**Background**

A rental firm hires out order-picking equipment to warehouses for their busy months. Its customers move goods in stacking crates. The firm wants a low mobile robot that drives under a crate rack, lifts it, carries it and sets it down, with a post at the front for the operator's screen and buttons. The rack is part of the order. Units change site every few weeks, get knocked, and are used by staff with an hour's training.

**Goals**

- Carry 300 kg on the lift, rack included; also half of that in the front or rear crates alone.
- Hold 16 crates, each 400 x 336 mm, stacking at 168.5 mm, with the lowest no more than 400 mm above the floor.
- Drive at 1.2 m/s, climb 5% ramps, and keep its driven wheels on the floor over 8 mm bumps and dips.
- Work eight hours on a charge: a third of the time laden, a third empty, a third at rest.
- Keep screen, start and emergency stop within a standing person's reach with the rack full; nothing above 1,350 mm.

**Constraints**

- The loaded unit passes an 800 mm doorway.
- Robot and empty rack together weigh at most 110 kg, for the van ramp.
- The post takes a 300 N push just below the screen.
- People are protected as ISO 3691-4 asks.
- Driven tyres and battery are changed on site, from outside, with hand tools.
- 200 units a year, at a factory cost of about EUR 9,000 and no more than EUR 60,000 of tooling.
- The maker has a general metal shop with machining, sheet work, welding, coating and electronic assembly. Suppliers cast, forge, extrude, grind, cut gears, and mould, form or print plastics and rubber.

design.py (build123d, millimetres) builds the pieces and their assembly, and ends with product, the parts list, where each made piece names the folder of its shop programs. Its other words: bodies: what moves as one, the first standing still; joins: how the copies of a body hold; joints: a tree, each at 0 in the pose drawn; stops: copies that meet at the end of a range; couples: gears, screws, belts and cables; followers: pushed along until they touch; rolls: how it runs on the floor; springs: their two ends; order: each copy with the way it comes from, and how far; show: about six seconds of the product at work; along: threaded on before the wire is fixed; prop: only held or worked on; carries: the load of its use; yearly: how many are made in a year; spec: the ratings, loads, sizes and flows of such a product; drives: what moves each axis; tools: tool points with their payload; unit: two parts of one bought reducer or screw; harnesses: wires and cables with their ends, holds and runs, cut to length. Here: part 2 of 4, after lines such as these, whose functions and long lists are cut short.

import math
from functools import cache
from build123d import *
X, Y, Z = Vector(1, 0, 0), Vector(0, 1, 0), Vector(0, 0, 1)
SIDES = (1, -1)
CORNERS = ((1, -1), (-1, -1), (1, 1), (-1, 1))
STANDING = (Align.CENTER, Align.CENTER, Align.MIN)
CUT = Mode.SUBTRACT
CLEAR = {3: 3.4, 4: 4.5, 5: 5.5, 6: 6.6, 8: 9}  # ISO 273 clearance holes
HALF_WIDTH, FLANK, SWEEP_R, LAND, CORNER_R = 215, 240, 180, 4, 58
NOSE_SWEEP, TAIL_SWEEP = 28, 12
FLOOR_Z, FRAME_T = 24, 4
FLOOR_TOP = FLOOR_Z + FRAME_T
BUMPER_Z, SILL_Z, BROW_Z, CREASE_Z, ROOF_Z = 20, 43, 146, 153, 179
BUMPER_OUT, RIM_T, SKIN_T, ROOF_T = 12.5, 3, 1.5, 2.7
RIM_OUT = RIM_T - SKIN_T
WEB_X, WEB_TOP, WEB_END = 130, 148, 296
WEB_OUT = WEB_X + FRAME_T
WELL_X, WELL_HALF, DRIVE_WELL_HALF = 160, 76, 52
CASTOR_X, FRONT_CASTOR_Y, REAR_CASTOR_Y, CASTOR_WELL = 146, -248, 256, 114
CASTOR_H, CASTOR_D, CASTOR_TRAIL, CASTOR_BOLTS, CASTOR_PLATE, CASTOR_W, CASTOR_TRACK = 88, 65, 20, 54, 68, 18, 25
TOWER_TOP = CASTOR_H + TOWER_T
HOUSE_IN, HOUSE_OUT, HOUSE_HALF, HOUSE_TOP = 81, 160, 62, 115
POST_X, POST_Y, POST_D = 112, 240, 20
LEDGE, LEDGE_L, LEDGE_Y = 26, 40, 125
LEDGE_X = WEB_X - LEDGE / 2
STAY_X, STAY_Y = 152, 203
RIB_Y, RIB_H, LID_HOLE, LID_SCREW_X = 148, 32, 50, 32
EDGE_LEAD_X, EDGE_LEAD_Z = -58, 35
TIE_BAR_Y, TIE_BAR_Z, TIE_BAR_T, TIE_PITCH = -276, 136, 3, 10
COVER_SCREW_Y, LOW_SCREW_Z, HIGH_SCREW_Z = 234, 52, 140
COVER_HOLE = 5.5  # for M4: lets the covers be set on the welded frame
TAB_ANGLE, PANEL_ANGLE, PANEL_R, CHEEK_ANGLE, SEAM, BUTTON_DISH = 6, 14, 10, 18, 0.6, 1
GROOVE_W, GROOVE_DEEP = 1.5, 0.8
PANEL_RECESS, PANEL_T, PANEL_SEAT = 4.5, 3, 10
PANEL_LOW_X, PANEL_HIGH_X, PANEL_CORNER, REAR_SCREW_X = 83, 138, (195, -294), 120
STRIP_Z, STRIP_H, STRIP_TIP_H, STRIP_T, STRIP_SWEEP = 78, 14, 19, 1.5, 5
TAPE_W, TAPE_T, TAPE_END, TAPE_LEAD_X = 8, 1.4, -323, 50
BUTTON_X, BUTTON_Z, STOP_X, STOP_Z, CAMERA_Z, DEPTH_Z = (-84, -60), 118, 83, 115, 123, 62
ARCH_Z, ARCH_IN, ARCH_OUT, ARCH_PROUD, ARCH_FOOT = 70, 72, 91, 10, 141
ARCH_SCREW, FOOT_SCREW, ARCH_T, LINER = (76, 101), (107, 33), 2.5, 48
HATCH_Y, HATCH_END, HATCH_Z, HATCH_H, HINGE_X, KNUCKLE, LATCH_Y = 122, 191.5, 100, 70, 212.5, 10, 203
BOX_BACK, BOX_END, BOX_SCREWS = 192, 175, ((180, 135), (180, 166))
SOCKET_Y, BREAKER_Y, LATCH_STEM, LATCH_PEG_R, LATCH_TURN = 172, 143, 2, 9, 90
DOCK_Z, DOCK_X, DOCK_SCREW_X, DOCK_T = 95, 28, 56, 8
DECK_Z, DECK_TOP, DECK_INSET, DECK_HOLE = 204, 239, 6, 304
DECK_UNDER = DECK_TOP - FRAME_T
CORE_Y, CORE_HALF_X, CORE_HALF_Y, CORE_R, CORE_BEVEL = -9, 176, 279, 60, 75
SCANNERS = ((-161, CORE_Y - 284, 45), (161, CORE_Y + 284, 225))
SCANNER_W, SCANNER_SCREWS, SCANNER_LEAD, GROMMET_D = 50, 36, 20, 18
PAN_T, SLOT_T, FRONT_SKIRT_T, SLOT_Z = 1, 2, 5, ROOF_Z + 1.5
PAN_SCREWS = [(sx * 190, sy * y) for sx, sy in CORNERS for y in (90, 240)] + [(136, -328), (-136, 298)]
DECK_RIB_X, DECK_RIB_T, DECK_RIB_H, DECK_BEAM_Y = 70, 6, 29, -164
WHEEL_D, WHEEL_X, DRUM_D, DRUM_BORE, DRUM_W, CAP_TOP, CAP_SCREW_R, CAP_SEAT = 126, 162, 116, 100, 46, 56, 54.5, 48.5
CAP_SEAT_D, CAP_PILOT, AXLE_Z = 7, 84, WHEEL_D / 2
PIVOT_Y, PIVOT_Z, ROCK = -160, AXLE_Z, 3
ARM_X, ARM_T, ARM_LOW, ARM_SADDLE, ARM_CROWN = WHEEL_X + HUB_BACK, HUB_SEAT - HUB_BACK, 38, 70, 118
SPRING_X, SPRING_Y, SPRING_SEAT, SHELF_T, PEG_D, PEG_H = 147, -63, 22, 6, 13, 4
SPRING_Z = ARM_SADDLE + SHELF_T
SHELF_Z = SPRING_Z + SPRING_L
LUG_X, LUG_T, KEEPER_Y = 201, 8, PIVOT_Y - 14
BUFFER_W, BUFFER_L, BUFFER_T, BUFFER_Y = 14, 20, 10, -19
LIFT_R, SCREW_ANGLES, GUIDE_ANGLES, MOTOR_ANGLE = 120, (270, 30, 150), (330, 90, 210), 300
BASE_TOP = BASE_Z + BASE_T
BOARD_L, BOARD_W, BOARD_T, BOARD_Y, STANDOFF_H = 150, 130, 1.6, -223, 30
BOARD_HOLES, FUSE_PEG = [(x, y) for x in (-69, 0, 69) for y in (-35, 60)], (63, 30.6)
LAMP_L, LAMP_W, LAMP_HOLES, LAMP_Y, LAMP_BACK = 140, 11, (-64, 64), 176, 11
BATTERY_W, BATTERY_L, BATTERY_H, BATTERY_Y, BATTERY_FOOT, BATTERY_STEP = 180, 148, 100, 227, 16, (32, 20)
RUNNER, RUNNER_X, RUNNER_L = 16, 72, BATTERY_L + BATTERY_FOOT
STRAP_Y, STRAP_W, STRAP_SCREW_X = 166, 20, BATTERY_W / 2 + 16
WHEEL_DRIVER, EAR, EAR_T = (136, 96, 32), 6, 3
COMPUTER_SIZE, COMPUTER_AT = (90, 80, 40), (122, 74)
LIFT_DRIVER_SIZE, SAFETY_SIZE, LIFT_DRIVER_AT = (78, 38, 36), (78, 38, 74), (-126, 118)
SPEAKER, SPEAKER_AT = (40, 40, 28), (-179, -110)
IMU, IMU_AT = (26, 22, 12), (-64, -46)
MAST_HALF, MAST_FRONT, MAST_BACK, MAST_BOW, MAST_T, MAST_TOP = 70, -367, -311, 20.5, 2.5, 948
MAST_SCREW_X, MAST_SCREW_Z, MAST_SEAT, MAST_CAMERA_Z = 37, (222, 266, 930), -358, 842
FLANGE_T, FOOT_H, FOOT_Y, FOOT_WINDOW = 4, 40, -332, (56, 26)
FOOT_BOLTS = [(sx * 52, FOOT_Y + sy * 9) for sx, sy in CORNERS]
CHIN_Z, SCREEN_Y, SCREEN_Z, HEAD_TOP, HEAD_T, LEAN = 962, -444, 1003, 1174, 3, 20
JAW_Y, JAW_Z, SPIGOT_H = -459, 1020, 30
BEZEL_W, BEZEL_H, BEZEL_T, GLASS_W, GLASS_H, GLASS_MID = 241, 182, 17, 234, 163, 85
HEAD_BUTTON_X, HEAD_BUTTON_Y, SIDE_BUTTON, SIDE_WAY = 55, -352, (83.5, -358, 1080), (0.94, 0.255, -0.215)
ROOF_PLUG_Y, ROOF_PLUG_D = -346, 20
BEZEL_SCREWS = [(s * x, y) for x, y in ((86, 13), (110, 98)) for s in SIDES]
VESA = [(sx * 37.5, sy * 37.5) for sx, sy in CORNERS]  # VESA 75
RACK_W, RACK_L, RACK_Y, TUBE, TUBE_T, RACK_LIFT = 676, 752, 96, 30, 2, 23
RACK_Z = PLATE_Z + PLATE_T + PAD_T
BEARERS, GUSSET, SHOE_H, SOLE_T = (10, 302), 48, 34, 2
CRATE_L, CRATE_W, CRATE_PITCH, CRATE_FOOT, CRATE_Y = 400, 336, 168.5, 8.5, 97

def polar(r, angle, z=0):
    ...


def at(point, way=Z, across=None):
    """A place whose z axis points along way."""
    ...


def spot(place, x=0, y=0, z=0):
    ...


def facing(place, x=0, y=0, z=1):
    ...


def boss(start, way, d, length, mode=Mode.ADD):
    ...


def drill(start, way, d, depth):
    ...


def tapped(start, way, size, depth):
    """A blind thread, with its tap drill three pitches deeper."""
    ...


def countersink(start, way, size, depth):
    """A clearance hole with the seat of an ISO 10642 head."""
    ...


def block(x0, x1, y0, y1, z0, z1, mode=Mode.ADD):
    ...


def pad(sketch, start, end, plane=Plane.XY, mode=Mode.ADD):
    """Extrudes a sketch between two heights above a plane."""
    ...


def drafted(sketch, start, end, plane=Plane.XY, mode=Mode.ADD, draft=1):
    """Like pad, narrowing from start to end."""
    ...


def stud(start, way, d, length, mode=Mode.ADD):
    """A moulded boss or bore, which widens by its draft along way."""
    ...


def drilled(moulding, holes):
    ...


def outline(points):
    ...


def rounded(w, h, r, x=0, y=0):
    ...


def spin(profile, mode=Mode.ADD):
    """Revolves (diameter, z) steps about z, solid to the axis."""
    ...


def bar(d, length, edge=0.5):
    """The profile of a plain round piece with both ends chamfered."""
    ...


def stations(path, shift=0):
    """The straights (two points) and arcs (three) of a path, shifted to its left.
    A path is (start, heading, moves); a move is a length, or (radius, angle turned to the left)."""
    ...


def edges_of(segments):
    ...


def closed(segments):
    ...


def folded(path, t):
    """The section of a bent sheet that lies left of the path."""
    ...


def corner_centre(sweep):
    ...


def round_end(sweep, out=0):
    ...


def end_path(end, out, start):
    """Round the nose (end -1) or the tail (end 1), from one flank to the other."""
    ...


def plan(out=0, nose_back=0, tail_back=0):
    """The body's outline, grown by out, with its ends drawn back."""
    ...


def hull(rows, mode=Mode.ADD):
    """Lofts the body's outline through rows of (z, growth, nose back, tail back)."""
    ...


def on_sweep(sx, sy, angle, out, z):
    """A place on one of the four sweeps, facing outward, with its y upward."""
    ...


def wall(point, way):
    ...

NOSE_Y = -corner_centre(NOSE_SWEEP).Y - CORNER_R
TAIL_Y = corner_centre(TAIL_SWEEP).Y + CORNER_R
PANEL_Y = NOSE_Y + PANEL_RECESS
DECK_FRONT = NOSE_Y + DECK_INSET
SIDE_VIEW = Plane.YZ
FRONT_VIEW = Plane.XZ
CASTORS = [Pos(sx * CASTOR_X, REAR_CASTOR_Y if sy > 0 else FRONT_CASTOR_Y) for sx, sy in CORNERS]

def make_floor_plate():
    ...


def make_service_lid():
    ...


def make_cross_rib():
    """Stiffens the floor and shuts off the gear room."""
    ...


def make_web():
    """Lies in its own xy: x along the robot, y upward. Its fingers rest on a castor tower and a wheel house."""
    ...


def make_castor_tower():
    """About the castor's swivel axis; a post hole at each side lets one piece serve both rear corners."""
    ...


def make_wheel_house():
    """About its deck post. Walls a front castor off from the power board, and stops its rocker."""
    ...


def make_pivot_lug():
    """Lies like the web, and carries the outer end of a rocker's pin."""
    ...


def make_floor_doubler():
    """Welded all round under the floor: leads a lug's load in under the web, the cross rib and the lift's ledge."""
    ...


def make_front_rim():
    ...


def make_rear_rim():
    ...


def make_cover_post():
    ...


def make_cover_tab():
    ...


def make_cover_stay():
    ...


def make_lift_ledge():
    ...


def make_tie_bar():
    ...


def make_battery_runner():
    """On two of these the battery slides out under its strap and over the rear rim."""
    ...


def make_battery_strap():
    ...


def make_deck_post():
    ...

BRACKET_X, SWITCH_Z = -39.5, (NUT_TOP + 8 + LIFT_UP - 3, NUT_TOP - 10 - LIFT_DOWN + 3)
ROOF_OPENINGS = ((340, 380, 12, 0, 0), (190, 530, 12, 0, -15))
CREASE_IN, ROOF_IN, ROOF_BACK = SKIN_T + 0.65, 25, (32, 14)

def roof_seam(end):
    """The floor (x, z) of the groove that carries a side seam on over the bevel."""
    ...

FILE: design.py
def roof_form(wall_t, bottom=BROW_Z):
    """The top cover's shape, wall_t under its skin: skirt, bevel, flat and two scanner bosses."""
    with BuildPart() as hump:
        Cone(26.5 - wall_t, 24.5 - wall_t, ROOF_Z + 5 - CREASE_Z - wall_t, align=STANDING)
        fillet(hump.edges().sort_by(Axis.Z)[-1], 1.9 if wall_t else 4)
    with BuildPart() as form:
        hull([(bottom, -SKIN_T - 0.25 - wall_t + (BROW_Z - bottom) * 0.06), (CREASE_Z - 0.47 * wall_t, -CREASE_IN - wall_t),
              (ROOF_Z - wall_t, -ROOF_IN - 0.33 * wall_t, *ROOF_BACK)])
        level = form.edges().filter_by(lambda e: abs((e @ 0).Z - (e @ 1).Z) < 0.01).group_by(Axis.Z)
        fillet(level[1] + level[2], 7.2 if wall_t else 8)
        for x, y, _ in SCANNERS:
            with Locations((x, y, CREASE_Z - 3)):
                add(hump.part)
    return form.part


def make_top_cover():
    with BuildPart() as piece:
        add(roof_form(0))
        add(roof_form(ROOF_T, BROW_Z - 1), mode=CUT)
        for opening in ROOF_OPENINGS:
            pad(rounded(*opening), ROOF_Z - 5, ROOF_Z + 1, mode=CUT)
        for sx, sy in CORNERS:
            drill((sx * POST_X, sy * POST_Y, ROOF_Z), -Z, POST_D + 2, 5)
            drill((sx * STAY_X, sy * STAY_Y, ROOF_Z), -Z, 5, 5)
            groove = outline([(sx * x, z) for x, z in (*roof_seam(sy), (HALF_WIDTH, ROOF_Z))])
            pad(groove, -sy * FLANK - GROOVE_W / 2, -sy * FLANK + GROOVE_W / 2, FRONT_VIEW, CUT)
    return piece.part


def arch(r, bottom):
    return closed(stations(((r, bottom), 90, [ARCH_Z - bottom, (r, 180), ARCH_Z - bottom])) + [[(-r, bottom), (r, bottom)]])


def side_path(side):
    return (side * HALF_WIDTH, side * (SEAM - FLANK)), 90 * side, [2 * (FLANK - SEAM)]


def tab_hole(side, end):
    place = on_sweep(side, end, TAB_ANGLE, 1, LOW_SCREW_Z)
    drill(place.position, -facing(place), COVER_HOLE, 4)


def side_cover(side):
    with BuildPart() as piece:
        pad(folded(side_path(side), SKIN_T), SILL_Z, CREASE_Z)
        pad(arch(ARCH_IN + 3, 0), -220, 220, SIDE_VIEW, CUT)
        for end in SIDES:
            for z in (LOW_SCREW_Z, HIGH_SCREW_Z):
                drill((side * HALF_WIDTH, end * COVER_SCREW_Y, z), X * -side, COVER_HOLE, 3)
            drill((side * HALF_WIDTH, end * ARCH_SCREW[0], ARCH_SCREW[1]), X * -side, 2.3, 3)
        if side > 0:
            pad(rounded(HATCH_END - HATCH_Y + 3.5, HATCH_H + 1, 0.5, (HATCH_Y + HATCH_END) / 2 - 1.25, HATCH_Z), 210, 220, SIDE_VIEW, CUT)
            drill((HALF_WIDTH, LATCH_Y, HATCH_Z), -X, 8.2, 3)
            with BuildSketch(SIDE_VIEW.offset(HALF_WIDTH)):  # the slot that ends the latch's quarter turn
                SlotArc(Edge.make_three_point_arc(*(Vector(LATCH_Y, HATCH_Z) + polar(LATCH_PEG_R, k * LATCH_TURN / 2) for k in (-1, 0, 1))), 2.4)
            extrude(amount=3, both=True, mode=CUT)
    return piece.part


def make_left_cover():
    return side_cover(1)


def make_right_cover():
    return side_cover(-1)


PANEL_END = on_sweep(1, -1, PANEL_ANGLE, 0, 0).position.Y - 0.3


def panel_corner():
    """From the side: what is taken off the front panel to round its upper corners."""
    centre = Vector(PANEL_END - PANEL_R, BROW_Z - PANEL_R)
    a, b, c, d = (centre + polar(r, angle) for r, angle in ((PANEL_R, 0), (PANEL_R, 45), (PANEL_R, 85), (2 * PANEL_R, 45)))
    return closed([[a, b, c], [c, d], [d, a]])


def cheek_path(side, end=-1):
    angle = CHEEK_ANGLE if end < 0 else TAIL_SWEEP - 0.1
    start = on_sweep(side, end, angle * (side != end), 0, 0).position
    return (start.X, start.Y), 90 * side - angle * (side != end), [(SWEEP_R, angle)]


def cheek(side):
    """Ahead of the side cover's seam; it stands on the rim and reaches over the front panel's corner."""
    with BuildPart() as piece:
        pad(folded(cheek_path(side), SKIN_T), SILL_Z, CREASE_Z)
        edge = Plane(on_sweep(side, -1, PANEL_ANGLE, 0, 0))
        pad(rounded(60, 200, PANEL_R, -30 * side, BROW_Z + 0.3 - 100), -5, 5, edge, CUT)
        tab_hole(side, -1)
    return piece.part


def make_left_cheek():
    return cheek(1)


def make_right_cheek():
    return cheek(-1)


def rear_cheek(side):
    """Between the side cover's rear seam and the rear panel; it stands on the rim."""
    with BuildPart() as piece:
        pad(folded(cheek_path(side, 1), SKIN_T), SILL_Z, CREASE_Z)
        tab_hole(side, 1)
    return piece.part


def make_left_rear_cheek():
    return rear_cheek(1)


def make_right_rear_cheek():
    return rear_cheek(-1)


REAR_PATH = (tuple(on_sweep(1, 1, TAIL_SWEEP, 0, 0).position)[:2], 90 + TAIL_SWEEP, round_end(TAIL_SWEEP)[1:-1])


def make_rear_panel():
    with BuildPart() as piece:
        pad(folded(REAR_PATH, SKIN_T), SILL_Z, BROW_Z + 1)
        for s in SIDES:
            for z in (LOW_SCREW_Z, HIGH_SCREW_Z):
                drill((s * REAR_SCREW_X, TAIL_Y, z), -Y, COVER_HOLE, 3)
            drill((s * DOCK_SCREW_X, TAIL_Y, DOCK_Z), -Y, CLEAR[3], 3)
        pad(rounded(96, 40, 16, 0, DOCK_Z), -TAIL_Y - 1, -TAIL_Y + 3, FRONT_VIEW, CUT)
    return piece.part


def make_dock_block():
    with BuildPart() as piece:
        pad(rounded(132, 48, 8), 0, DOCK_T)
        for s in SIDES:
            drill((s * DOCK_X, 0), Z, CLEAR[6], DOCK_T)
            drill((s * DOCK_SCREW_X, 0), Z, 3, DOCK_T)
    return piece.part


DOCK_CONTACT = [(4.6, -20), (6, -19.3), (6, 0), (32, 0), (32, 3), (30, 4)]


def make_dock_contact():
    with BuildPart() as piece:
        spin(DOCK_CONTACT)
    return piece.part


def arch_foot(s, y0, y1, inset=0):
    low, high = BUMPER_Z + inset, SILL_Z + 1.5 - inset
    return outline([(s * (y0 + inset), low), (s * (y1 - inset), low), (s * (y1 - inset), high), (s * (y0 + inset), high)])


def arch_hollow():
    with BuildPart() as hollow:
        drafted(arch(ARCH_OUT - ARCH_T, 0), 0, ARCH_PROUD - ARCH_T, SIDE_VIEW, draft=14)
        pad(outline([(0, 0), (20, 0), (20, BUMPER_Z + 3.5), (0, BUMPER_Z + 3)]), -100, 100, FRONT_VIEW, CUT)
        drafted(arch(ARCH_IN + 3.5, -10), ARCH_PROUD, -1, SIDE_VIEW, CUT, 4)
        for s in SIDES:
            stud((-1, s * ARCH_SCREW[0], ARCH_SCREW[1]), X, 9, ARCH_PROUD, CUT)
            drafted(arch_foot(s, 114, ARCH_FOOT, ARCH_T), 0, BUMPER_OUT + 1 - ARCH_T, SIDE_VIEW)
    return hollow.part


def make_wheel_arch():
    """x = 0 lies on the side cover. The liner reaches in over the tyre; the feet cap the bumpers' ends."""
    with BuildPart() as piece:
        drafted(arch(ARCH_OUT, 0), 0, ARCH_PROUD, SIDE_VIEW, draft=9)
        fillet(piece.edges().group_by(Axis.X)[-1].group_by(Axis.Z)[1] + piece.edges().group_by(Axis.X)[-1].group_by(Axis.Z)[2], 4.5)
        pad(outline([(0, 0), (20, 0), (20, BUMPER_Z + 0.8), (0, BUMPER_Z + 0.3)]), -100, 100, FRONT_VIEW, CUT)
        for s in SIDES:
            drafted(arch_foot(s, 85, 120), 0, 5.5, SIDE_VIEW)
            drafted(arch_foot(s, 114, ARCH_FOOT), 0, BUMPER_OUT + 1, SIDE_VIEW, draft=0.7)
            block(0, RIM_OUT + 0.1, s * (WELL_HALF - 0.3), s * ARCH_FOOT, 0, SILL_Z + 0.2, CUT)
        add(arch_hollow(), mode=CUT)
        drafted(arch(ARCH_IN + ARCH_T, BUMPER_Z + 0.3), 0, -LINER, SIDE_VIEW)
        drafted(arch(ARCH_IN + 0.2, 0), ARCH_PROUD, -LINER - 1, SIDE_VIEW, CUT)
        drafted(arch(ARCH_IN + 2, 0), ARCH_PROUD, 5, SIDE_VIEW, CUT, 35)
        for s in SIDES:
            for (y, z), d, head in ((ARCH_SCREW, 3.2, 6), (FOOT_SCREW, 4, 8.6)):
                stud((0, s * y, z), X, d, 4, CUT)
                stud((4, s * y, z), X, head, 10, CUT)
    return piece.part


def edge_outlet(end):
    return Vector(EDGE_LEAD_X, (TAIL_Y if end > 0 else NOSE_Y) - 3 * end, EDGE_LEAD_Z)


def bumper(end):
    """A hollow rubber safety edge, bent to the rim."""
    with BuildPart() as piece:
        height = SILL_Z - BUMPER_Z
        with BuildSketch(Plane((end * (HALF_WIDTH + RIM_OUT), end * ARCH_FOOT, BUMPER_Z + height / 2), x_dir=X * end, z_dir=Y * -end)) as section:
            Rectangle(BUMPER_OUT - RIM_OUT, height, align=(Align.MIN, Align.CENTER))
            fillet(section.vertices().group_by(Axis.X)[-1], 7)
            with Locations((6, 0)):
                SlotOverall(15, 6, rotation=90, mode=CUT)
        sweep(path=Wire(edges_of(stations(end_path(end, RIM_OUT, ARCH_FOOT)))))
        boss(edge_outlet(end), Y * end, 6, 6)  # cable sleeve
    return piece.part


def strip_path(out, sweep=STRIP_SWEEP):
    """From one sweep round the nose to the other."""
    start = on_sweep(-1, -1, NOSE_SWEEP - sweep, out, 0).position
    tail = (SWEEP_R + out, sweep)
    return (start.X, start.Y), NOSE_SWEEP - sweep - 90, [tail, *round_end(NOSE_SWEEP, out)[1:-1], tail]


STRIP_OUT, TAPE_Z = STRIP_T - PANEL_RECESS, STRIP_Z + STRIP_H / 2


def make_led_tape():
    """Lies in a groove under the light strip, round both corners"""
    with BuildPart() as piece:
        pad(folded(strip_path(-PANEL_RECESS - 0.1, 0.1), TAPE_T), TAPE_Z - TAPE_W / 2, TAPE_Z + TAPE_W / 2)
        block(-250, 250, TAPE_END - 0.5, 0, 0, BROW_Z, CUT)
    return piece.part


def tape_groove():
    with BuildPart() as groove:
        pad(folded(strip_path(5), 5 + PANEL_RECESS + 0.1 + TAPE_T), STRIP_Z, STRIP_Z + STRIP_H)
        drafted(rounded(500, TAPE_W + 2, 1, 0, TAPE_Z), -NOSE_Y, -TAPE_END, FRONT_VIEW, Mode.INTERSECT)
    return groove.part


def make_light_strip():
    """Kicks up at both ends."""
    centre, low, top = corner_centre(NOSE_SWEEP), STRIP_Z + STRIP_H, STRIP_Z + STRIP_TIP_H
    with BuildPart() as piece:
        pad(folded(strip_path(STRIP_OUT), STRIP_T), STRIP_Z, top)
        block(-centre.X - 20, centre.X + 20, -400, 0, low, top, CUT)
        for s in SIDES:
            kick, tip = (Plane(wall((s * centre.X, -centre.Y, 0), polar(1, -90 + s * a))) for a in (40, 90 - NOSE_SWEEP))
            pad(outline([(s * u, z) for u, z in ((-25, low), (-4, low), (4, top), (-25, top))]), 35, 70, kick, CUT)
            pad(outline([(s * u, z) for u, z in ((1, STRIP_Z), (21, top), (30, top), (30, STRIP_Z))]), 35, 70, tip, CUT)
    return piece.part


PANEL_ROWS = [(SILL_Z, -0.5), (47, -0.5), (67, -PANEL_RECESS), (136, -PANEL_RECESS), (142, -SKIN_T), (BROW_Z, -SKIN_T)]
PANEL_SEATS = [wall((s * x, y, z), -Y) for s in SIDES for x, y, z in (
    (PANEL_LOW_X, NOSE_Y + PANEL_SEAT, LOW_SCREW_Z), (*PANEL_CORNER, LOW_SCREW_Z), (PANEL_HIGH_X, NOSE_Y + PANEL_SEAT, HIGH_SCREW_Z))]
PODS = [wall((s * 199, -322, 119), Vector(-0.2 * s, -0.8, -0.57)) for s in SIDES]
SENSOR_D, SENSOR_L, POD_LEAD, POD_LEAD_D, POD_SLOT_W, POD_SLOT_R = 8, 10, -7, 4.8, 3.6, 7
DEPTH_W, DEPTH_H, DEPTH_L = 72, 18, 14
NOSE_DEPTH = wall((0, NOSE_Y + 1.5, DEPTH_Z), -Y)
NOSE_CAMERA = wall((0, PANEL_Y + 10, CAMERA_Z), -Y)
TAPE_LEAD = Vector(TAPE_LEAD_X, PANEL_Y + 0.1 + TAPE_T, TAPE_Z)


def panel_sockets(mode, grow=0):
    """The screw seats and the camera's window, which open to the front."""
    for place in PANEL_SEATS:
        stud(place.position, -Y, COVER_HOLE + grow, 3, mode)
        stud(spot(place, z=3 - grow), -Y, 8.6 + grow, 45, mode)
    drafted(rounded(DEPTH_W + 0.6 + grow, DEPTH_H + 0.6 + grow, 20), 2, -10, Plane(NOSE_DEPTH), mode, 0.7)


def panel_frame(s, under):
    """In plan, the step that ends the recess, so far under the skin."""
    return outline([on_sweep(s, -1, a, out - under, 0).position for a, out in ((13, -0.3), (16, -0.3), (21.5, -4.8), (13, -4.8))])


@cache
def panel_moulding():
    with BuildPart() as room:
        hull([(z, out - PANEL_T) for z, out in PANEL_ROWS])
        for s in SIDES:
            pad(panel_frame(s, PANEL_T), SILL_Z, BROW_Z)
            stud(spot(NOSE_CAMERA, s * 14), -Y, 6, 9, CUT)
        for place in PANEL_SEATS:
            stud(place.position, -Y, 11.5, 45, CUT)
        for z in (STOP_Z - 16, STOP_Z + 21.5):  # ribs that take a blow on the stop button
            drafted(rounded(250, 2.2, 0.5, 0, z), -PANEL_Y, -PANEL_Y - 15, FRONT_VIEW, CUT)
        drafted(rounded(DEPTH_W + 5, DEPTH_H + 5, 20), 0, -10, Plane(NOSE_DEPTH), CUT)
    with BuildPart() as piece:
        hull(PANEL_ROWS)
        for s in SIDES:
            pad(panel_frame(s, 0), SILL_Z, BROW_Z)
        drafted(rounded(DEPTH_W + 12, DEPTH_H + 8, 20), -3.5, 0.2, Plane(NOSE_DEPTH), draft=35)
        add(room.part, mode=CUT)
        pad(outline([(NOSE_Y, SILL_Z + 0.15), (PANEL_END, SILL_Z + 0.9), (PANEL_END, BROW_Z - 0.05), (NOSE_Y, BROW_Z - 0.8)]), -250, 250, SIDE_VIEW, Mode.INTERSECT)
        panel_sockets(CUT)
        pad(panel_corner(), -250, 250, SIDE_VIEW, CUT)
        add(tape_groove(), mode=CUT)
        stud(TAPE_LEAD, Y, 6, PANEL_T, CUT)
        drafted(rounded(54, 29, 15, sum(BUTTON_X) / 2, BUTTON_Z), -PANEL_Y, -PANEL_Y - BUTTON_DISH, FRONT_VIEW, CUT, 60)
        with Locations(at((0, PANEL_Y, CAMERA_Z), Y)):
            Cone(10, 7, 1.5, align=STANDING, mode=CUT)
        for s in SIDES:
            drill(spot(NOSE_CAMERA, s * 14), -Y, 2.3, 8.5)
        for x, z, d in ((0, CAMERA_Z, 15), (STOP_X, STOP_Z, 16.2), *((x, BUTTON_Z, 16.2) for x in BUTTON_X)):
            stud((x, PANEL_Y + PANEL_T, z), -Y, d, 4, CUT)
    return piece.part


PANEL_HOLES = [(spot(place, z=POD_LEAD), X * -s, POD_LEAD_D, 13) for s, place in zip(SIDES, PODS)]


def make_front_panel():
    return drilled(panel_moulding(), PANEL_HOLES)


def make_left_pod():
    """Holds a floor sensor on the panel's corner. The sensor's wires are threaded first, and their root runs down a slot to the cross hole."""
    with BuildPart() as piece:
        for r, place in ((8.5, PODS[0]), (4.5, Pos(-4.5, 0) * PODS[0] * Pos(0, 0, -23))):
            with BuildSketch(Plane(place)):
                Circle(r)
        loft()
        pad(plan(0.04 - PANEL_RECESS), SILL_Z, BROW_Z, mode=CUT)
        pad(panel_frame(1, -0.2), SILL_Z, BROW_Z, mode=CUT)
        drill(PODS[0].position, -facing(PODS[0]), SENSOR_D + 0.2, SENSOR_L)
        drill(spot(PODS[0], z=POD_LEAD), -X, POD_LEAD_D, 20)
        mouth = Plane(PODS[0].position, x_dir=facing(PODS[0]).cross(X), z_dir=facing(PODS[0]))
        pad(rounded(POD_SLOT_W, POD_SLOT_R, 1, 0, POD_SLOT_R / 2), POD_LEAD, 0, mouth, CUT)  # filled with the sensor's glue
    return piece.part


def make_right_pod():
    with BuildPart() as piece:
        add(make_left_pod())
        mirror(about=Plane.YZ, mode=Mode.REPLACE)
    return piece.part


def make_charge_box():
    """The recess behind the hatch, with the hinge's lugs, on a foot"""
    low, high, face = HATCH_Z - HATCH_H / 2, HATCH_Z + HATCH_H / 2, HALF_WIDTH - 2
    with BuildPart() as piece:
        block(BOX_BACK - 3, face, HATCH_Y - 7, HATCH_END + 1, low - 3, high + 3)
        block(BOX_BACK, face, HATCH_Y - 3.5, HATCH_END - 2, low - 0.5, high + 0.5, CUT)
        block(BOX_BACK - 3, BOX_BACK + 1, HATCH_Y + 4, BOX_END, FLOOR_TOP, low - 2)
        block(172, BOX_BACK + 1, HATCH_Y + 4, BOX_END, FLOOR_TOP, FLOOR_TOP + 4)
        for z in range(0, HATCH_H, 2 * KNUCKLE):
            boss((HINGE_X, HATCH_Y, low + z + 0.3), Z, 5, KNUCKLE - 0.6)
            block(HINGE_X - 6, HINGE_X, HATCH_Y - 5, HATCH_Y + 2.5, low + z + 0.3, low + z + KNUCKLE - 0.3)
        drill((HINGE_X, HATCH_Y, low), Z, 2.1, HATCH_H + 5)
        drill((BOX_BACK, SOCKET_Y, HATCH_Z), -X, 16.2, 3)
        drill((BOX_BACK, BREAKER_Y, HATCH_Z), -X, 12.2, 3)
        for x, y in BOX_SCREWS:
            drill((x, y, FLOOR_TOP), Z, CLEAR[4], 4)
    return piece.part


def make_hatch():
    """About its hinge pin."""
    with BuildPart() as piece:
        block(0.5, 2.5, 3, HATCH_END - HATCH_Y, -HATCH_H / 2, HATCH_H / 2)
        block(0, 3, HATCH_END - HATCH_Y - 1, HATCH_END - HATCH_Y, -4, 4, CUT)  # nail notch under the latch
        for z in (-2.5 * KNUCKLE, -0.5 * KNUCKLE, 1.5 * KNUCKLE):
            block(0.5, 2.5, 0, 3, z, z + KNUCKLE)
            boss((0, 0, z), Z, 5, KNUCKLE)
        Hole(1.15)
    return piece.part


def make_hatch_latch():
    """A turn button: its flat lets the hatch pass after a quarter turn, which its peg ends both ways."""
    with BuildPart() as piece:
        spin([(7.8, -LATCH_STEM), (7.8, 0), (26.5, 0), (28, 0.6), (27, 1.6)])
        boss(polar(LATCH_PEG_R, -LATCH_TURN / 2), -Z, 2.1, 1.3)
        block(-15, 15, 10.5, 15, 0, 2, CUT)
        pad(rounded(18, 3, 1.5), 1.6, 5)
        boss((0, 0, 1.6), Z, 6, 3.4)
        drill((0, 0, -LATCH_STEM), Z, 2.3, 6.1)
    return piece.part


# ---------------------------------------------------------------- deck

SCANNER_PLACES = [Pos(x, y, DECK_UNDER) * Rot(0, 0, a) for x, y, a in SCANNERS]
SCANNER_BOLTS = [spot(place, sx * SCANNER_SCREWS / 2, sy * SCANNER_SCREWS / 2, FRAME_T) for place in SCANNER_PLACES for sx, sy in CORNERS]


def make_deck():
    with BuildPart() as piece:
        pad(plan(-DECK_INSET), 0, FRAME_T)
        Hole(DECK_HOLE / 2)
        pad(rounded(*FOOT_WINDOW, 9, 0, FOOT_Y), 0, FRAME_T, mode=CUT)
        for sx, sy in CORNERS:
            countersink((sx * POST_X, sy * POST_Y, FRAME_T), -Z, 5, FRAME_T)
        for x, y in PAN_SCREWS:
            countersink((x, y, FRAME_T), -Z, 4, FRAME_T)
        for p in SCANNER_BOLTS:
            countersink((p.X, p.Y, FRAME_T), -Z, 3, FRAME_T)
        for point in FOOT_BOLTS:
            drill(point, Z, CLEAR[6], FRAME_T)
    return piece.part


def skirt(end, t):
    with BuildPart() as piece:
        pad(folded(end_path(end, -DECK_INSET, 0), t), DECK_Z, DECK_UNDER)
        for s in SIDES if end < 0 else ():
            drill((s * MAST_SCREW_X, DECK_FRONT, MAST_SCREW_Z[0]), Y, 5, t)
    return piece.part


def make_front_skirt():
    return skirt(-1, FRONT_SKIRT_T)


def make_rear_skirt():
    return skirt(1, RIM_T)


BEVEL_SETBACK = 4 * math.tan(math.radians(22.5))
SLOT_MOVES = [2 * CORE_HALF_Y - CORE_R - CORE_BEVEL - BEVEL_SETBACK, (4, 45), CORE_BEVEL * math.sqrt(2) - 2 * BEVEL_SETBACK, (4, 45),
              2 * CORE_HALF_X - CORE_R - CORE_BEVEL - BEVEL_SETBACK, (CORE_R, 90)]
SLOT_PATH = ((CORE_HALF_X, CORE_R - CORE_HALF_Y), 90, SLOT_MOVES)
BEVEL_BEHIND = (sum(SCANNERS[1][:2]) - CORE_Y - CORE_HALF_X - CORE_HALF_Y + CORE_BEVEL) / math.sqrt(2)
GROMMETS = [place * at((BEVEL_BEHIND, SCANNER_LEAD, -15), X) for place in SCANNER_PLACES]
THROAT_PATH = ((0, DECK_HOLE / 2 + SKIN_T), 180, [(DECK_HOLE / 2 + SKIN_T, 359.8)])


def make_slot_wall():
    """Half of the wall behind the scanning slot, bevelled behind a scanner."""
    with BuildPart() as piece:
        pad(folded(SLOT_PATH, SLOT_T), SLOT_Z, DECK_UNDER)
        drill(spot(GROMMETS[1], z=-1) - Y * CORE_Y, facing(GROMMETS[1]), GROMMET_D, SLOT_T + 2)
        block(-DECK_RIB_X - 0.2, DECK_RIB_X + 0.2, CORE_HALF_Y - 5, CORE_HALF_Y + 5, DECK_UNDER - DECK_RIB_H, DECK_UNDER, CUT)
    return piece.part


DECK_RIB_L, DECK_BEAM_L = DECK_BEAM_Y - DECK_FRONT - FRONT_SKIRT_T, 2 * (CORE_HALF_X - SLOT_T)


def deck_bar(length):
    with BuildPart() as piece:
        block(0, length, -DECK_RIB_H, 0, 0, DECK_RIB_T)
    return piece.part


def make_deck_rib():
    """Carries the mast's moment from the front skirt, past the posts, back to the beam"""
    return deck_bar(DECK_RIB_L)


def make_deck_beam():
    return deck_bar(DECK_BEAM_L)


def make_deck_throat():
    """Lines the lift's opening, and keeps the cables off the shroud"""
    with BuildPart() as piece:
        pad(folded(THROAT_PATH, SKIN_T), SLOT_Z, DECK_UNDER)
    return piece.part


def make_scanner_grommet():
    with BuildPart() as piece:
        spin([(20, -2), (22, 0), (GROMMET_D, 0), (GROMMET_D, SLOT_T), (20, SLOT_T), (17, SLOT_T + 2)])
        Hole(6.5)
    return piece.part


def make_mast_grommet():
    w, h = FOOT_WINDOW
    with BuildPart() as piece:
        pad(rounded(w + 4, h + 4, 11), -1.5, 0)
        pad(rounded(w - 0.6, h - 0.6, 8.7), 0, FRAME_T + FLANGE_T)
        pad(rounded(w - 4, h - 4, 7), -1.5, FRAME_T + FLANGE_T, mode=CUT)
        fillet(piece.faces().sort_by(Axis.Z)[0].inner_wires()[0].edges(), 1.4)
    return piece.part


def make_deck_pan():
    with BuildPart() as piece:
        pad(plan(-DECK_INSET - FRONT_SKIRT_T - 1), 0, PAN_T)
        pad(Pos(0, CORE_Y) * closed(stations((*SLOT_PATH[:2], SLOT_MOVES * 2), -1)), 0, PAN_T, mode=CUT)
        for x, y, _ in SCANNERS:
            drill((x, y), Z, 44, PAN_T)
        for point in PAN_SCREWS:
            drill(point, Z, CLEAR[4], PAN_T)
    return piece.part


def make_scanner():
    """Hangs from the deck, with its window in the slot."""
    with BuildPart() as piece:
        pad(rounded(SCANNER_W, SCANNER_W, 8), -28, 0)
        spin([(36, ROOF_Z + 3 - DECK_UNDER), (42, -28)])
        for sx, sy in CORNERS:
            drill((sx * SCANNER_SCREWS / 2, sy * SCANNER_SCREWS / 2), -Z, 3, 8)
    return piece.part


# ---------------------------------------------------------------- mast and head

def mast_section(inset=0, front=MAST_FRONT, half=MAST_HALF, bow=MAST_BOW, corner=22, back=MAST_BACK, back_half=MAST_HALF):
    """A flat back, two flanks and a bowed front."""
    shoulder = front + bow + inset * (1 - 1.6 * bow / half)
    with BuildSketch() as sketch:
        with BuildLine():
            Polyline((half - inset, shoulder), (back_half - inset, back - inset), (inset - back_half, back - inset), (inset - half, shoulder))
            ThreePointArc((inset - half, shoulder), (0, front + inset), (half - inset, shoulder))
        make_face()
        fillet(sketch.vertices().group_by(Axis.Y)[0], corner - inset)
        fillet(sketch.vertices().group_by(Axis.Y)[-1], max(7 - inset, 1))
    return sketch.sketch


def mast_plug(gap, play=0):
    """What fits into the mast, behind its two screw lands; with more play at the flanks and the back."""
    with BuildSketch() as sketch:
        add(mast_section(MAST_T + gap + play))
        with Locations((0, DECK_FRONT + gap)):
            Rectangle(200, 30, align=(Align.CENTER, Align.MAX), mode=CUT)
    return sketch.sketch


def mast_profile():
    with BuildSketch() as channel:
        add(mast_section(MAST_T))
        Rectangle(52, 800, mode=Mode.INTERSECT)
    with BuildSketch() as sketch:
        add(mast_section())
        add(mast_plug(0), mode=CUT)
        add(channel.sketch, mode=CUT)
    return sketch.sketch


def make_mast():
    with BuildPart() as piece:
        pad(mast_profile(), DECK_Z, MAST_TOP)
        block(-80, 80, DECK_FRONT, 0, DECK_Z, DECK_TOP + FLANGE_T, CUT)
        for s in SIDES:
            for z in MAST_SCREW_Z:
                drill((s * MAST_SCREW_X, MAST_SEAT, z), Y, CLEAR[5], 7)
                drill((s * MAST_SCREW_X, MAST_SEAT, z), -Y, 11, 10)
        drill((0, MAST_FRONT, MAST_CAMERA_Z), Y, 16, 5)
    return piece.part

def make_mast_flange():
    with BuildPart() as piece:
        pad(rounded(150, 60, 4, 0, -322), 0, FLANGE_T)
        pad(rounded(*FOOT_WINDOW, 9, 0, FOOT_Y), 0, FLANGE_T, mode=CUT)
        for point in FOOT_BOLTS:
            drill(point, Z, CLEAR[6], FLANGE_T)
    return piece.part


FOOT_Z, PLUG_PLAY = DECK_TOP + FLANGE_T, 0.4


def make_mast_foot():
    with BuildPart() as piece:
        pad(mast_plug(0, PLUG_PLAY), 0, FOOT_H)
        pad(rounded(*FOOT_WINDOW, 9, 0, FOOT_Y), 0, FOOT_H, mode=CUT)
        for point in FOOT_BOLTS:
            tapped(point, Z, 6, 15)
        for s in SIDES:
            tapped((s * MAST_SCREW_X, DECK_FRONT, MAST_SCREW_Z[1] - FOOT_Z), Y, 5, 12)
    return piece.part


SCREEN = at((0, SCREEN_Y, SCREEN_Z), Vector(0, -math.cos(math.radians(LEAN)), math.sin(math.radians(LEAN))), X)
CHIN_RUN = Vector(0, JAW_Y - MAST_FRONT, JAW_Z - CHIN_Z)
LAMP = SCREEN * Pos(0, LAMP_Y, -LAMP_BACK)
CHIN = at(Vector(0, MAST_FRONT, CHIN_Z) + CHIN_RUN * 0.32, X.cross(CHIN_RUN), CHIN_RUN)
CHIN_L, CHIN_W, CHIN_PANE, CHIN_LAND = 62, 22, 1.5, 4
SIDE_PLACE = wall(SIDE_BUTTON, Vector(SIDE_WAY))
HEAD_STOP, HEAD_START = (Pos(s * HEAD_BUTTON_X, HEAD_BUTTON_Y, HEAD_TOP) for s in SIDES)
ROOF_PLUG = Pos(0, ROOF_PLUG_Y, HEAD_TOP)
SPIGOT_GAP = 0.1
CROWN = (-400, 144, 1, 7, MAST_BACK + 2.3, MAST_HALF + 0.8)


def head_form(inset):
    """From the mast's section out over the chin, and widening up behind the screen. The back leans by its draft"""
    rows = [(MAST_TOP + inset, MAST_FRONT, MAST_HALF, MAST_BOW, 22, MAST_BACK, MAST_HALF),
            (CHIN_Z + inset / 2, MAST_FRONT - 0.2, MAST_HALF + 0.2, MAST_BOW, 22, MAST_BACK + 0.2, MAST_HALF + 0.2),
            (JAW_Z + inset / 2, JAW_Y, 73, 12, 27, MAST_BACK + 0.8, MAST_HALF + 0.8),
            (HEAD_TOP - HEAD_T, *CROWN)]
    with BuildPart() as form:
        loft([Plane.XY.offset(z) * mast_section(inset, *sizes) for z, *sizes in rows], ruled=True)
    return form.part


def trim_outline(gap):
    return outline([(-49 - gap, 172 - gap), (49 + gap, 172 - gap), (57 + 9 * gap, BEZEL_H + 0.5 + 9 * gap), (-57 - 9 * gap, BEZEL_H + 0.5 + 9 * gap)])


@cache
def head_moulding():
    """The rear shell: a spigot in the mast, the chin, and a flange for the bezel."""
    screen, chin = Plane(SCREEN), Plane(CHIN)
    flange = [(93, 1), (117, 92), (119, 186)]
    with BuildPart() as piece:
        add(head_form(0))
        pad(outline(flange + [(-x, y) for x, y in flange[::-1]]), -BEZEL_T - 2.5, 0, screen)
        add(head_form(HEAD_T), mode=CUT)
        split(bisect_by=screen.offset(-BEZEL_T), keep=Keep.BOTTOM)
        split(bisect_by=Plane.XY.offset(HEAD_TOP - HEAD_T), keep=Keep.BOTTOM)
        drafted(mast_plug(SPIGOT_GAP, PLUG_PLAY), MAST_TOP, MAST_TOP - SPIGOT_H, draft=0.55)
        drafted(mast_plug(SPIGOT_GAP + HEAD_T, PLUG_PLAY), MAST_TOP + HEAD_T, MAST_TOP - SPIGOT_H, mode=CUT, draft=0.55)
        extrude(chin.offset(-CHIN_LAND) * rounded(CHIN_L, CHIN_W + 4, 6), 2, dir=-Z)
        extrude(chin.offset(-CHIN_PANE) * rounded(CHIN_L + 1.4, CHIN_W + 0.4, 5, 0.5), 2.5, dir=-Z, mode=CUT)
        extrude(chin.offset(-CHIN_LAND) * rounded(CHIN_L - 16, CHIN_W - 9, 4), 4, dir=-Z, mode=CUT)
        with Locations((0, MAST_FRONT - 14, MAST_TOP + 2)):  # the scoop that clears the camera's view
            Cone(13.9, 15.8, 14, align=STANDING, mode=CUT)
    return piece.part


HEAD_HOLES = [*(((s * MAST_SCREW_X, DECK_FRONT, MAST_SCREW_Z[2]), Y, CLEAR[5], 5) for s in SIDES),
              *((spot(SCREEN, x, y, -BEZEL_T), -facing(SCREEN), 3.2, HEAD_T) for x, y in BEZEL_SCREWS),
              (SIDE_PLACE.position, -facing(SIDE_PLACE), 16.2, 5)]
BEZEL_HOLES = [(spot(SCREEN.inverse() * p), -facing(SCREEN.inverse() * p), 16.2, HEAD_T) for p in (HEAD_STOP, HEAD_START, ROOF_PLUG)]


def make_head():
    return drilled(head_moulding(), HEAD_HOLES)


def head_roof():
    """The flat top behind the bezel, in the screen's coordinates."""
    with BuildPart() as roof:
        pad(mast_section(0, *CROWN), HEAD_TOP - HEAD_T, HEAD_TOP, Plane(SCREEN.inverse()))
        split(bisect_by=Plane.XY.offset(-BEZEL_T), keep=Keep.BOTTOM)
    return roof.part


def bezel_rim(inset, front):
    """Its top edge lies level with the roof."""
    rise = BEZEL_T * math.tan(math.radians(LEAN))
    return [Plane.XY.offset(z) * rounded(w - 2 * inset, h - 2 * inset, r - inset, 0, h / 2 - drop)
            for z, w, h, r, drop in ((front, BEZEL_W, BEZEL_H, 10, 0), (-BEZEL_T, BEZEL_W + 0.8, BEZEL_H + rise + 0.4, 7, 0.4))]


def bezel_hollow():
    with BuildPart() as hollow:
        loft(bezel_rim(HEAD_T, -3.5), ruled=True)
        drafted(rounded(300, 2 * (GLASS_MID + HEAD_T) + GLASS_H, 1), 0, -BEZEL_T, mode=CUT)
        for x in LAMP_HOLES:
            stud((x, LAMP_Y, BOARD_T - LAMP_BACK), Z, 6, LAMP_BACK, CUT)
            boss((x, LAMP_Y, BOARD_T - LAMP_BACK), Z, 2.3, 5.8)
        drafted(rounded(2, 5, 0.5, 0, LAMP_Y - LAMP_W / 2), -3, BOARD_T - LAMP_BACK, mode=CUT)  # backs the board at its plug
    return hollow.part


@cache
def bezel_moulding():
    """The front shell, about the middle of its lower edge: a tray for the screen, and the head's roof."""
    with BuildPart() as piece:
        loft(bezel_rim(0, 0), ruled=True)
        add(bezel_hollow(), mode=CUT)
        add(head_roof())
        drafted(rounded(GLASS_W + 0.6, GLASS_H + 0.6, 7, 0, GLASS_MID), 0, HEAD_T - BEZEL_T, mode=CUT)
        drafted(rounded(64, 58, 4, 0, GLASS_MID), HEAD_T - BEZEL_T, -BEZEL_T, mode=CUT)
        pad(trim_outline(0.2), -1.5, 0, mode=CUT)
        drafted(rounded(96, 5, 2, 0, LAMP_Y), -1.5, -3.5, mode=CUT)  # lights the trim from behind
        for x, y in BEZEL_SCREWS:
            stud((x, y, -9.3), -Z, 6, 5)
            drill((x, y, -BEZEL_T), Z, 2.3, 8)
        for x, y in VESA:
            drill((x, GLASS_MID + y, -BEZEL_T), Z, CLEAR[4], HEAD_T)
    return piece.part


def make_bezel():
    return drilled(bezel_moulding(), BEZEL_HOLES)


def make_head_trim():
    with BuildPart() as piece:
        pad(trim_outline(0), -1.5, 0.5)
    return piece.part


def make_chin_window():
    with BuildPart() as piece:
        pad(rounded(CHIN_L, CHIN_W, 6), -CHIN_PANE, 0)
    return piece.part


def make_touchscreen():
    with BuildPart() as piece:
        pad(rounded(GLASS_W, GLASS_H, 7), -2, 0)
        pad(rounded(GLASS_W - 10, GLASS_H - 14, 3), -9, -2)
        pad(rounded(110, 100, 5), HEAD_T - BEZEL_T, -9)  # controller and sockets
        pad(rounded(58, 50, 3), -32, -9)
        for x, y in VESA:
            drill((x, y, HEAD_T - BEZEL_T), Z, 4, 7)
    return piece.part


# ---------------------------------------------------------------- bought electrics

def make_stop_body(collar):
    with BuildPart() as piece:
        spin([(15, -30), (15, -12), (16, -12), (16, 0), (collar, 0), (collar, 1.5), (21, 2.5), (20, 7)])
    return piece.part


def make_stop_head():
    with BuildPart() as piece:
        spin([(19, 7), (21, 9), (28, 11), (28, 19)])
        fillet(piece.edges().sort_by(Axis.Z)[-1], 4)
    return piece.part


def make_start_body():
    with BuildPart() as piece:
        spin([(15, -28), (15, -12), (16, -12), (16, 0), (22, 0), (22, 13)])
    return piece.part


def make_start_head():
    with BuildPart() as piece:
        revolve(Plane.XZ * closed([[(0, 22), (0, 13)], [(0, 13), (11, 13)], [(11, 13), (18, 15)], [(18, 15), (18, 17.5)], [(18, 17.5), (9, 21), (0, 22)]]), Axis.Z)
    return piece.part


def make_metal_button():
    with BuildPart() as piece:
        spin([(15, -26), (15, -14), (16, -14), (16, 0), (19, 0), (19, 1), (17, 2), (13, 2), (13, 1.4), (12, 1.4), (12, 2.3)])
    return piece.part


def make_roof_plug():
    """Blanks the spare button hole between start and stop."""
    with BuildPart() as piece:
        spin([(15, -9), (16, -8.5), (16, 0), (ROOF_PLUG_D, 0), (ROOF_PLUG_D, 1), (ROOF_PLUG_D - 2, 1.8)])
    return piece.part


def make_depth_camera():
    with BuildPart() as piece:
        pad(rounded(DEPTH_W, DEPTH_H, 9), -DEPTH_L, 0)
        for x, d in ((-28, 6), (-15, 6), (-3, 10), (20, 6)):
            drill((x, 0), -Z, d, 0.6)
    return piece.part


def make_chin_camera():
    with BuildPart() as piece:
        pad(rounded(CHIN_L - 6, CHIN_W, 6), -CHIN_LAND - DEPTH_L, -CHIN_LAND)
    return piece.part


def make_nose_camera():
    with BuildPart() as piece:
        pad(rounded(36, 22, 2), -BOARD_T, 0)
        block(-8, 8, -8, 8, -7, 0)
        spin([(14, 0), (14, 10), (9, 10), (7, 9)])
        with Locations((14, 0), (-14, 0)):
            Hole(1.6)
    return piece.part


def make_mast_camera():
    with BuildPart() as piece:
        spin([(15, -20), (15.9, -19), (15.9, 0), (19, 0), (18, 1.2), (12, 1.2), (9, 0.2)])
    return piece.part


def make_floor_sensor():
    with BuildPart() as piece:
        spin([(SENSOR_D, -SENSOR_L), (SENSOR_D, -0.5), (6, -0.5), (5, -1.5)])
    return piece.part


def eared_case(length, width, height, fins=0):
    """A unit on a base plate with a screw ear at each end"""
    with BuildPart() as piece:
        pad(rounded(length + 4 * EAR, min(width, 40), 3), 0, EAR_T)
        pad(rounded(length, width, 2), 0, height)
        for k in range(fins):
            x = (k - (fins - 1) / 2) * 8
            block(x - 2, x + 2, -width / 2, width / 2, height - 3, height, CUT)
        for s in SIDES:
            drill((s * (length / 2 + EAR), 0), Z, CLEAR[4], EAR_T)
    return piece.part


def make_battery():
    with BuildPart() as piece:
        pad(rounded(BATTERY_W, BATTERY_L, 6), 0, BATTERY_H)
        block(-BATTERY_W, BATTERY_W, BATTERY_L / 2 - BATTERY_STEP[0], BATTERY_L, BATTERY_H - BATTERY_STEP[1], BATTERY_H, CUT)
        for s in SIDES:
            pad(rounded(RUNNER, 2 * BATTERY_FOOT, 4, s * RUNNER_X, BATTERY_L / 2), 0, EAR_T)
            drill((s * RUNNER_X, RUNNER_L / 2), Z, COVER_HOLE, EAR_T)
            pad(rounded(18, 50, 6, BATTERY_L / 2 - 20, BATTERY_H / 2), s * BATTERY_W / 2 - 3, s * BATTERY_W / 2 + 3, SIDE_VIEW, CUT)  # finger grip
    return piece.part


def make_breaker():
    with BuildPart() as piece:
        block(-9, 9, -20, 20, -35, -3)
        spin([(12, -3), (12, 8), (4, 8), (6, 18)])
    return piece.part


def make_charge_socket():
    with BuildPart() as piece:
        spin([(14, -15), (14, -10), (16, -10), (16, 0), (19, 0), (19, 2), (15, 2), (15, 7), (12.5, 7), (12.5, -2)])
    return piece.part


def make_power_board():
    with BuildPart() as piece:
        Box(BOARD_L, BOARD_W, BOARD_T, align=STANDING)
        with Locations(*BOARD_HOLES):
            Hole(1.6)
        drill(FUSE_PEG, Z, 2.4, BOARD_T)
    return piece.part


def make_lamp_board():
    with BuildPart() as piece:
        Box(LAMP_L, LAMP_W, BOARD_T, align=STANDING)
        with Locations(*((x, 0) for x in LAMP_HOLES)):
            Hole(1.6)
    return piece.part


# ---------------------------------------------------------------- rack and crates

def square_tube(length, mitred=False, size=TUBE, t=TUBE_T, r=2):
    """Along x, about its middle; mitres shorten the +y side."""
    with BuildPart() as piece:
        pad(rounded(size, size, r), -length / 2, length / 2, SIDE_VIEW)
        pad(rounded(size - 2 * t, size - 2 * t, max(r - t, 0.2)), -length / 2, length / 2, SIDE_VIEW, CUT)
        for s in SIDES if mitred else ():
            pad(outline([(s * length / 2, -size / 2), (s * length / 2, size / 2), (s * (length / 2 - size), size / 2)]), -size, size, mode=CUT)
    return piece.part


LEG_L = RACK_Z - RACK_LIFT - SOLE_T
SHOE, SHOE_T = 33, 1.2


def make_rack_side_rail():
    return square_tube(RACK_L, True)


def make_rack_end_rail():
    return square_tube(RACK_W, True)


def make_rack_bearer():
    return square_tube(RACK_W - 2 * TUBE)


def make_rack_leg():
    return square_tube(LEG_L)


def make_rack_shoe():
    return square_tube(SHOE_H, size=SHOE, t=SHOE_T)


def make_rack_sole():
    with BuildPart() as piece:
        pad(rounded(38, 38, 2), 0, SOLE_T)
        Hole(3.25)  # vent
    return piece.part


def make_rack_gusset():
    with BuildPart() as piece:
        pad(outline([(0, 0), (GUSSET + 4, 0), (GUSSET + 4, -2), (2, -GUSSET), (0, -GUSSET)]), -FRAME_T / 2, FRAME_T / 2)
    return piece.part


def make_rack_sheet():
    with BuildPart() as piece:
        pad(rounded(RACK_W - 10, RACK_L - 10, 3), 0, SKIN_T)
    return piece.part


def make_crate():
    """Recessed walls, four ribs all round, two uprights a side, corner webs and a hand hole in each end."""
    w, l, top, rib = CRATE_W / 2 - 0.25, CRATE_L / 2 - 0.25, CRATE_FOOT + CRATE_PITCH, 2.5
    wall_x, wall_y, grip = w - 15, l - 26, top - 37.5
    with BuildPart() as piece:
        block(-wall_x, wall_x, -wall_y, wall_y, CRATE_FOOT, top)
        block(2.5 - wall_x, wall_x - 2.5, 2.5 - wall_y, wall_y - 2.5, 0, CRATE_FOOT)
        for z in (CRATE_FOOT, CRATE_FOOT + 21, top - 23.5, top - rib):
            pad(rounded(2 * w, 2 * l, 2), z, z + rib)
        for sx, sy in CORNERS:
            block(sx * (w - 50), sx * (w - 50 - rib), 0, sy * l, CRATE_FOOT, top)
            block(0, sx * w, sy * (l - 48), sy * (l - 48 - rib), CRATE_FOOT, top)
            web = [(wall_x - 3, wall_y), (wall_x, wall_y - 3), (w, l - 3), (w - 3, l)]
            pad(outline([(sx * x, sy * y) for x, y in web]), CRATE_FOOT, top)
        pad(rounded(136, 33, 17, 0, grip), -l, l, FRONT_VIEW)
        pad(rounded(131, 28, 14, 0, grip), -l, l, FRONT_VIEW, CUT)
        block(2 - wall_x, wall_x - 2, 2 - wall_y, wall_y - 2, CRATE_FOOT + rib, top, CUT)
        block(5 - wall_x, wall_x - 5, 5 - wall_y, wall_y - 5, rib, top, CUT)
    return piece.part


# ---------------------------------------------------------------- standard parts

def hexagon(across):
    with BuildSketch() as sketch:
        RegularPolygon(across / 2, 6, major_radius=False)
    return sketch.sketch


@cache
def cap_screw(d, length):
    """ISO 4762"""
    head, key = {3: (5.5, 2.5), 4: (7, 3), 5: (8.5, 4), 6: (10, 5), 8: (13, 6)}[d]
    with BuildPart() as piece:
        spin([(d - 0.8, -length), (d, 0.4 - length), (d, 0), (head, 0), (head, 0.9 * d), (head - 0.2 * d, d)])
        pad(hexagon(key), 0.45 * d, d, mode=CUT)
    return piece.part


@cache
def button_screw(d, length):
    """ISO 7380"""
    head, key = {3: (5.7, 2), 4: (7.6, 2.5), 5: (9.5, 3), 6: (10.5, 4), 8: (14, 5)}[d]
    with BuildPart() as piece:
        spin([(d - 0.8, -length), (d, 0.4 - length), (d, 0), (head, 0), (head, 0.55 * d)])
        fillet(piece.edges().sort_by(Axis.Z)[-1], 0.47 * d)
        pad(hexagon(key), 0.15 * d, d, mode=CUT)
    return piece.part


@cache
def flush_screw(d, length):
    """ISO 10642"""
    with BuildPart() as piece:
        spin([(d - 0.8, -length), (d, 0.4 - length), (d, -0.62 * d), (2.24 * d, 0)])
        pad(hexagon({3: 2, 4: 2.5, 5: 3, 6: 4, 8: 5}[d]), -0.45 * d, 0, mode=CUT)
    return piece.part


@cache
def tapping_screw(length):
    with BuildPart() as piece:
        spin([(0.6, -length), (2.9, 2.3 - length), (2.9, 0), (5.5, 0), (5.5, 1.4), (3.6, 2.4)])
        block(-1.5, 1.5, -0.35, 0.35, 1.1, 3, CUT)
        block(-0.35, 0.35, -1.5, 1.5, 1.1, 3, CUT)
    return piece.part


@cache
def nut(d, across, height):
    with BuildPart() as piece:
        pad(hexagon(across), 0, height)
        Hole(d / 2)
    return piece.part


def make_board_standoff():
    with BuildPart() as piece:
        pad(hexagon(5.5), 0, STANDOFF_H)
        boss((0, 0, 0), -Z, 3, 5)
        drill((0, 0, STANDOFF_H), -Z, 3, 8)
    return piece.part


def make_hinge_pin():
    with BuildPart() as piece:
        spin(bar(2, HATCH_H, 0.3))
    return piece.part


# ---------------------------------------------------------------- places

FLIP = Rot(180, 0, 0)
WHEELS = [wall((s * WHEEL_X, 0, AXLE_Z), X * s) for s in SIDES]
PIVOTS = [wall((0, PIVOT_Y, PIVOT_Z), X * s) for s in SIDES]
KEEPERS = [wall((s * (LUG_X + LUG_T), KEEPER_Y, PIVOT_Z), X * s) for s in SIDES]
BUFFERS = [Pos(s * (ARM_X + 8), y, z) for y, z in ((BUFFER_Y, SHELF_Z - BUFFER_T), (FRONT_CASTOR_Y + 4, HOUSE_TOP - FRAME_T - BUFFER_T)) for s in SIDES]
SPRINGS = [Pos(s * SPRING_X, SPRING_Y, SPRING_Z) for s in SIDES]
CASTOR_WHEELS = [p * at((s * CASTOR_TRACK / 2, -CASTOR_TRAIL, CASTOR_D / 2), X * s) for p in CASTORS for s in SIDES]
POSTS = [Pos(sx * POST_X, sy * POST_Y) for sx, sy in CORNERS]
LEDGES = [Pos(sx * LEDGE_X, sy * LEDGE_Y) for sx, sy in CORNERS]
SIDE_POSTS = [wall((sx * (HALF_WIDTH - SKIN_T), sy * COVER_SCREW_Y, 0), X * sx) for sx, sy in CORNERS]
SIDE_TABS = [on_sweep(sx, sy, TAB_ANGLE, -SKIN_T - 0.2, 0) for sx, sy in CORNERS]
REAR_POSTS = [wall((s * REAR_SCREW_X, TAIL_Y - SKIN_T, 0), Y) for s in SIDES]
ARCHES = [Rot(0, 0, 90 - 90 * s) * Pos(HALF_WIDTH, 0) for s in SIDES]
DOCK = wall((0, TAIL_Y - SKIN_T - DOCK_T, DOCK_Z), Y)  # inside the panel: the contacts lie 10 behind the safety edge's face
LID = Pos(polar(LIFT_R, MOTOR_ANGLE, FLOOR_Z - SKIN_T))
LATCH = wall((HALF_WIDTH, LATCH_Y, HATCH_Z), X)
BREAKER, SOCKET = (wall((BOX_BACK, y, HATCH_Z), X) for y in (BREAKER_Y, SOCKET_Y))
NOSE_STOP = wall((STOP_X, PANEL_Y, STOP_Z), -Y)
NOSE_BUTTONS = [wall((x, PANEL_Y + BUTTON_DISH, BUTTON_Z), -Y) for x in BUTTON_X]
MAST_CAMERA = wall((0, MAST_FRONT, MAST_CAMERA_Z), -Y)
SWITCHES = [wall((BRACKET_X, -LIFT_R, z), X) for z in SWITCH_Z]
LIFT_DRIVER, SAFETY, COMPUTER = (wall((s * WEB_OUT, *p), X * s) for s, p in ((1, LIFT_DRIVER_AT), (-1, LIFT_DRIVER_AT), (-1, COMPUTER_AT)))
DRIVER, INERTIAL, SOUNDER = (Pos(*p) * Rot(0, 0, 90) for p in ((0, 0, BASE_TOP), (*IMU_AT, BASE_TOP), (*SPEAKER_AT, FLOOR_TOP)))
EARED = ((DRIVER, WHEEL_DRIVER), (INERTIAL, IMU), (LIFT_DRIVER, LIFT_DRIVER_SIZE), (COMPUTER, COMPUTER_SIZE), (SOUNDER, SPEAKER), (SAFETY, SAFETY_SIZE))
RAIL_X, RAIL_Y, RAIL_Z = (RACK_W - TUBE) / 2, (RACK_L - TUBE) / 2, RACK_Z + TUBE / 2
LEGS = [Pos(sx * RAIL_X, RACK_Y + sy * RAIL_Y) for sx, sy in CORNERS]

if __name__ == "__main__":
    def copies(piece, places):
        return [place * piece for place in places]

    assembly = Compound(children=[
        Pos(0, 0, FLOOR_Z) * make_floor_plate(),  # Floor plate-1
        *copies(make_web(), [wall((x, 0, 0), X) for x in (WEB_X, -WEB_OUT)]),  # Web
        *copies(make_castor_tower(), [p * Rot(0, 0, 90 - 90 * s) for p, s in zip(CASTORS[2:], SIDES)]),  # Castor tower
        *copies(make_wheel_house(), [p * Rot(0, 0, 90 - 90 * s) for p, s in zip(POSTS, SIDES)]),  # Wheel house
        *copies(make_pivot_lug(), [wall((x, 0, 0), X) for x in (LUG_X, -LUG_X - LUG_T)]),  # Pivot lug
        *copies(make_floor_doubler(), [Pos(0, 0, FLOOR_Z - FRAME_T / 2) * Rot(0, a, 0) for a in (0, 180)]),  # Floor doubler
        Location() * make_front_rim(),  # Front rim-1
        Location() * make_rear_rim(),  # Rear rim-1
        *copies(make_cover_post(), SIDE_POSTS + REAR_POSTS + [p * Pos(0, -HIGH_SCREW_Z) for p in PANEL_SEATS[2::3]]),  # Cover post
        *copies(make_cover_tab(), SIDE_TABS + [p * Pos(0, -LOW_SCREW_Z) for p in PANEL_SEATS[::3] + PANEL_SEATS[1::3]]),  # Cover tab
        *copies(make_cover_stay(), [Pos(sx * WEB_OUT, sy * STAY_Y) * Rot(0, 0, 90 - 90 * sx) for sx, sy in CORNERS]),  # Cover stay
        *copies(make_lift_ledge(), [p * Pos(0, 0, FLOOR_TOP + LEDGE / 2) for p in LEDGES]),  # Lift ledge
        Pos(0, TIE_BAR_Y, TIE_BAR_Z) * make_tie_bar(),  # Tie bar-1
        *copies(make_cross_rib(), [wall((0, s * RIB_Y, FLOOR_TOP), Y * s) for s in SIDES]),  # Cross rib
        LID * make_service_lid(),  # Service lid-1
        *copies(button_screw(4, 6), [LID * Pos(s * LID_SCREW_X, 0) * FLIP for s in SIDES]),  # Lid screw
        *copies(make_battery_runner(), [Pos(s * RUNNER_X, BATTERY_Y + BATTERY_FOOT / 2, FLOOR_TOP + RUNNER / 2) for s in SIDES]),  # Battery runner
        Pos(0, STRAP_Y, FLOOR_TOP) * make_battery_strap(),  # Battery strap-1
        *copies(button_screw(4, 6), [Pos(s * STRAP_SCREW_X, STRAP_Y, FLOOR_TOP + SKIN_T) for s in SIDES]),  # Strap screw
        *copies(make_deck_post(), [p * Pos(0, 0, TOWER_TOP) for p in POSTS[2:]]),  # Deck post
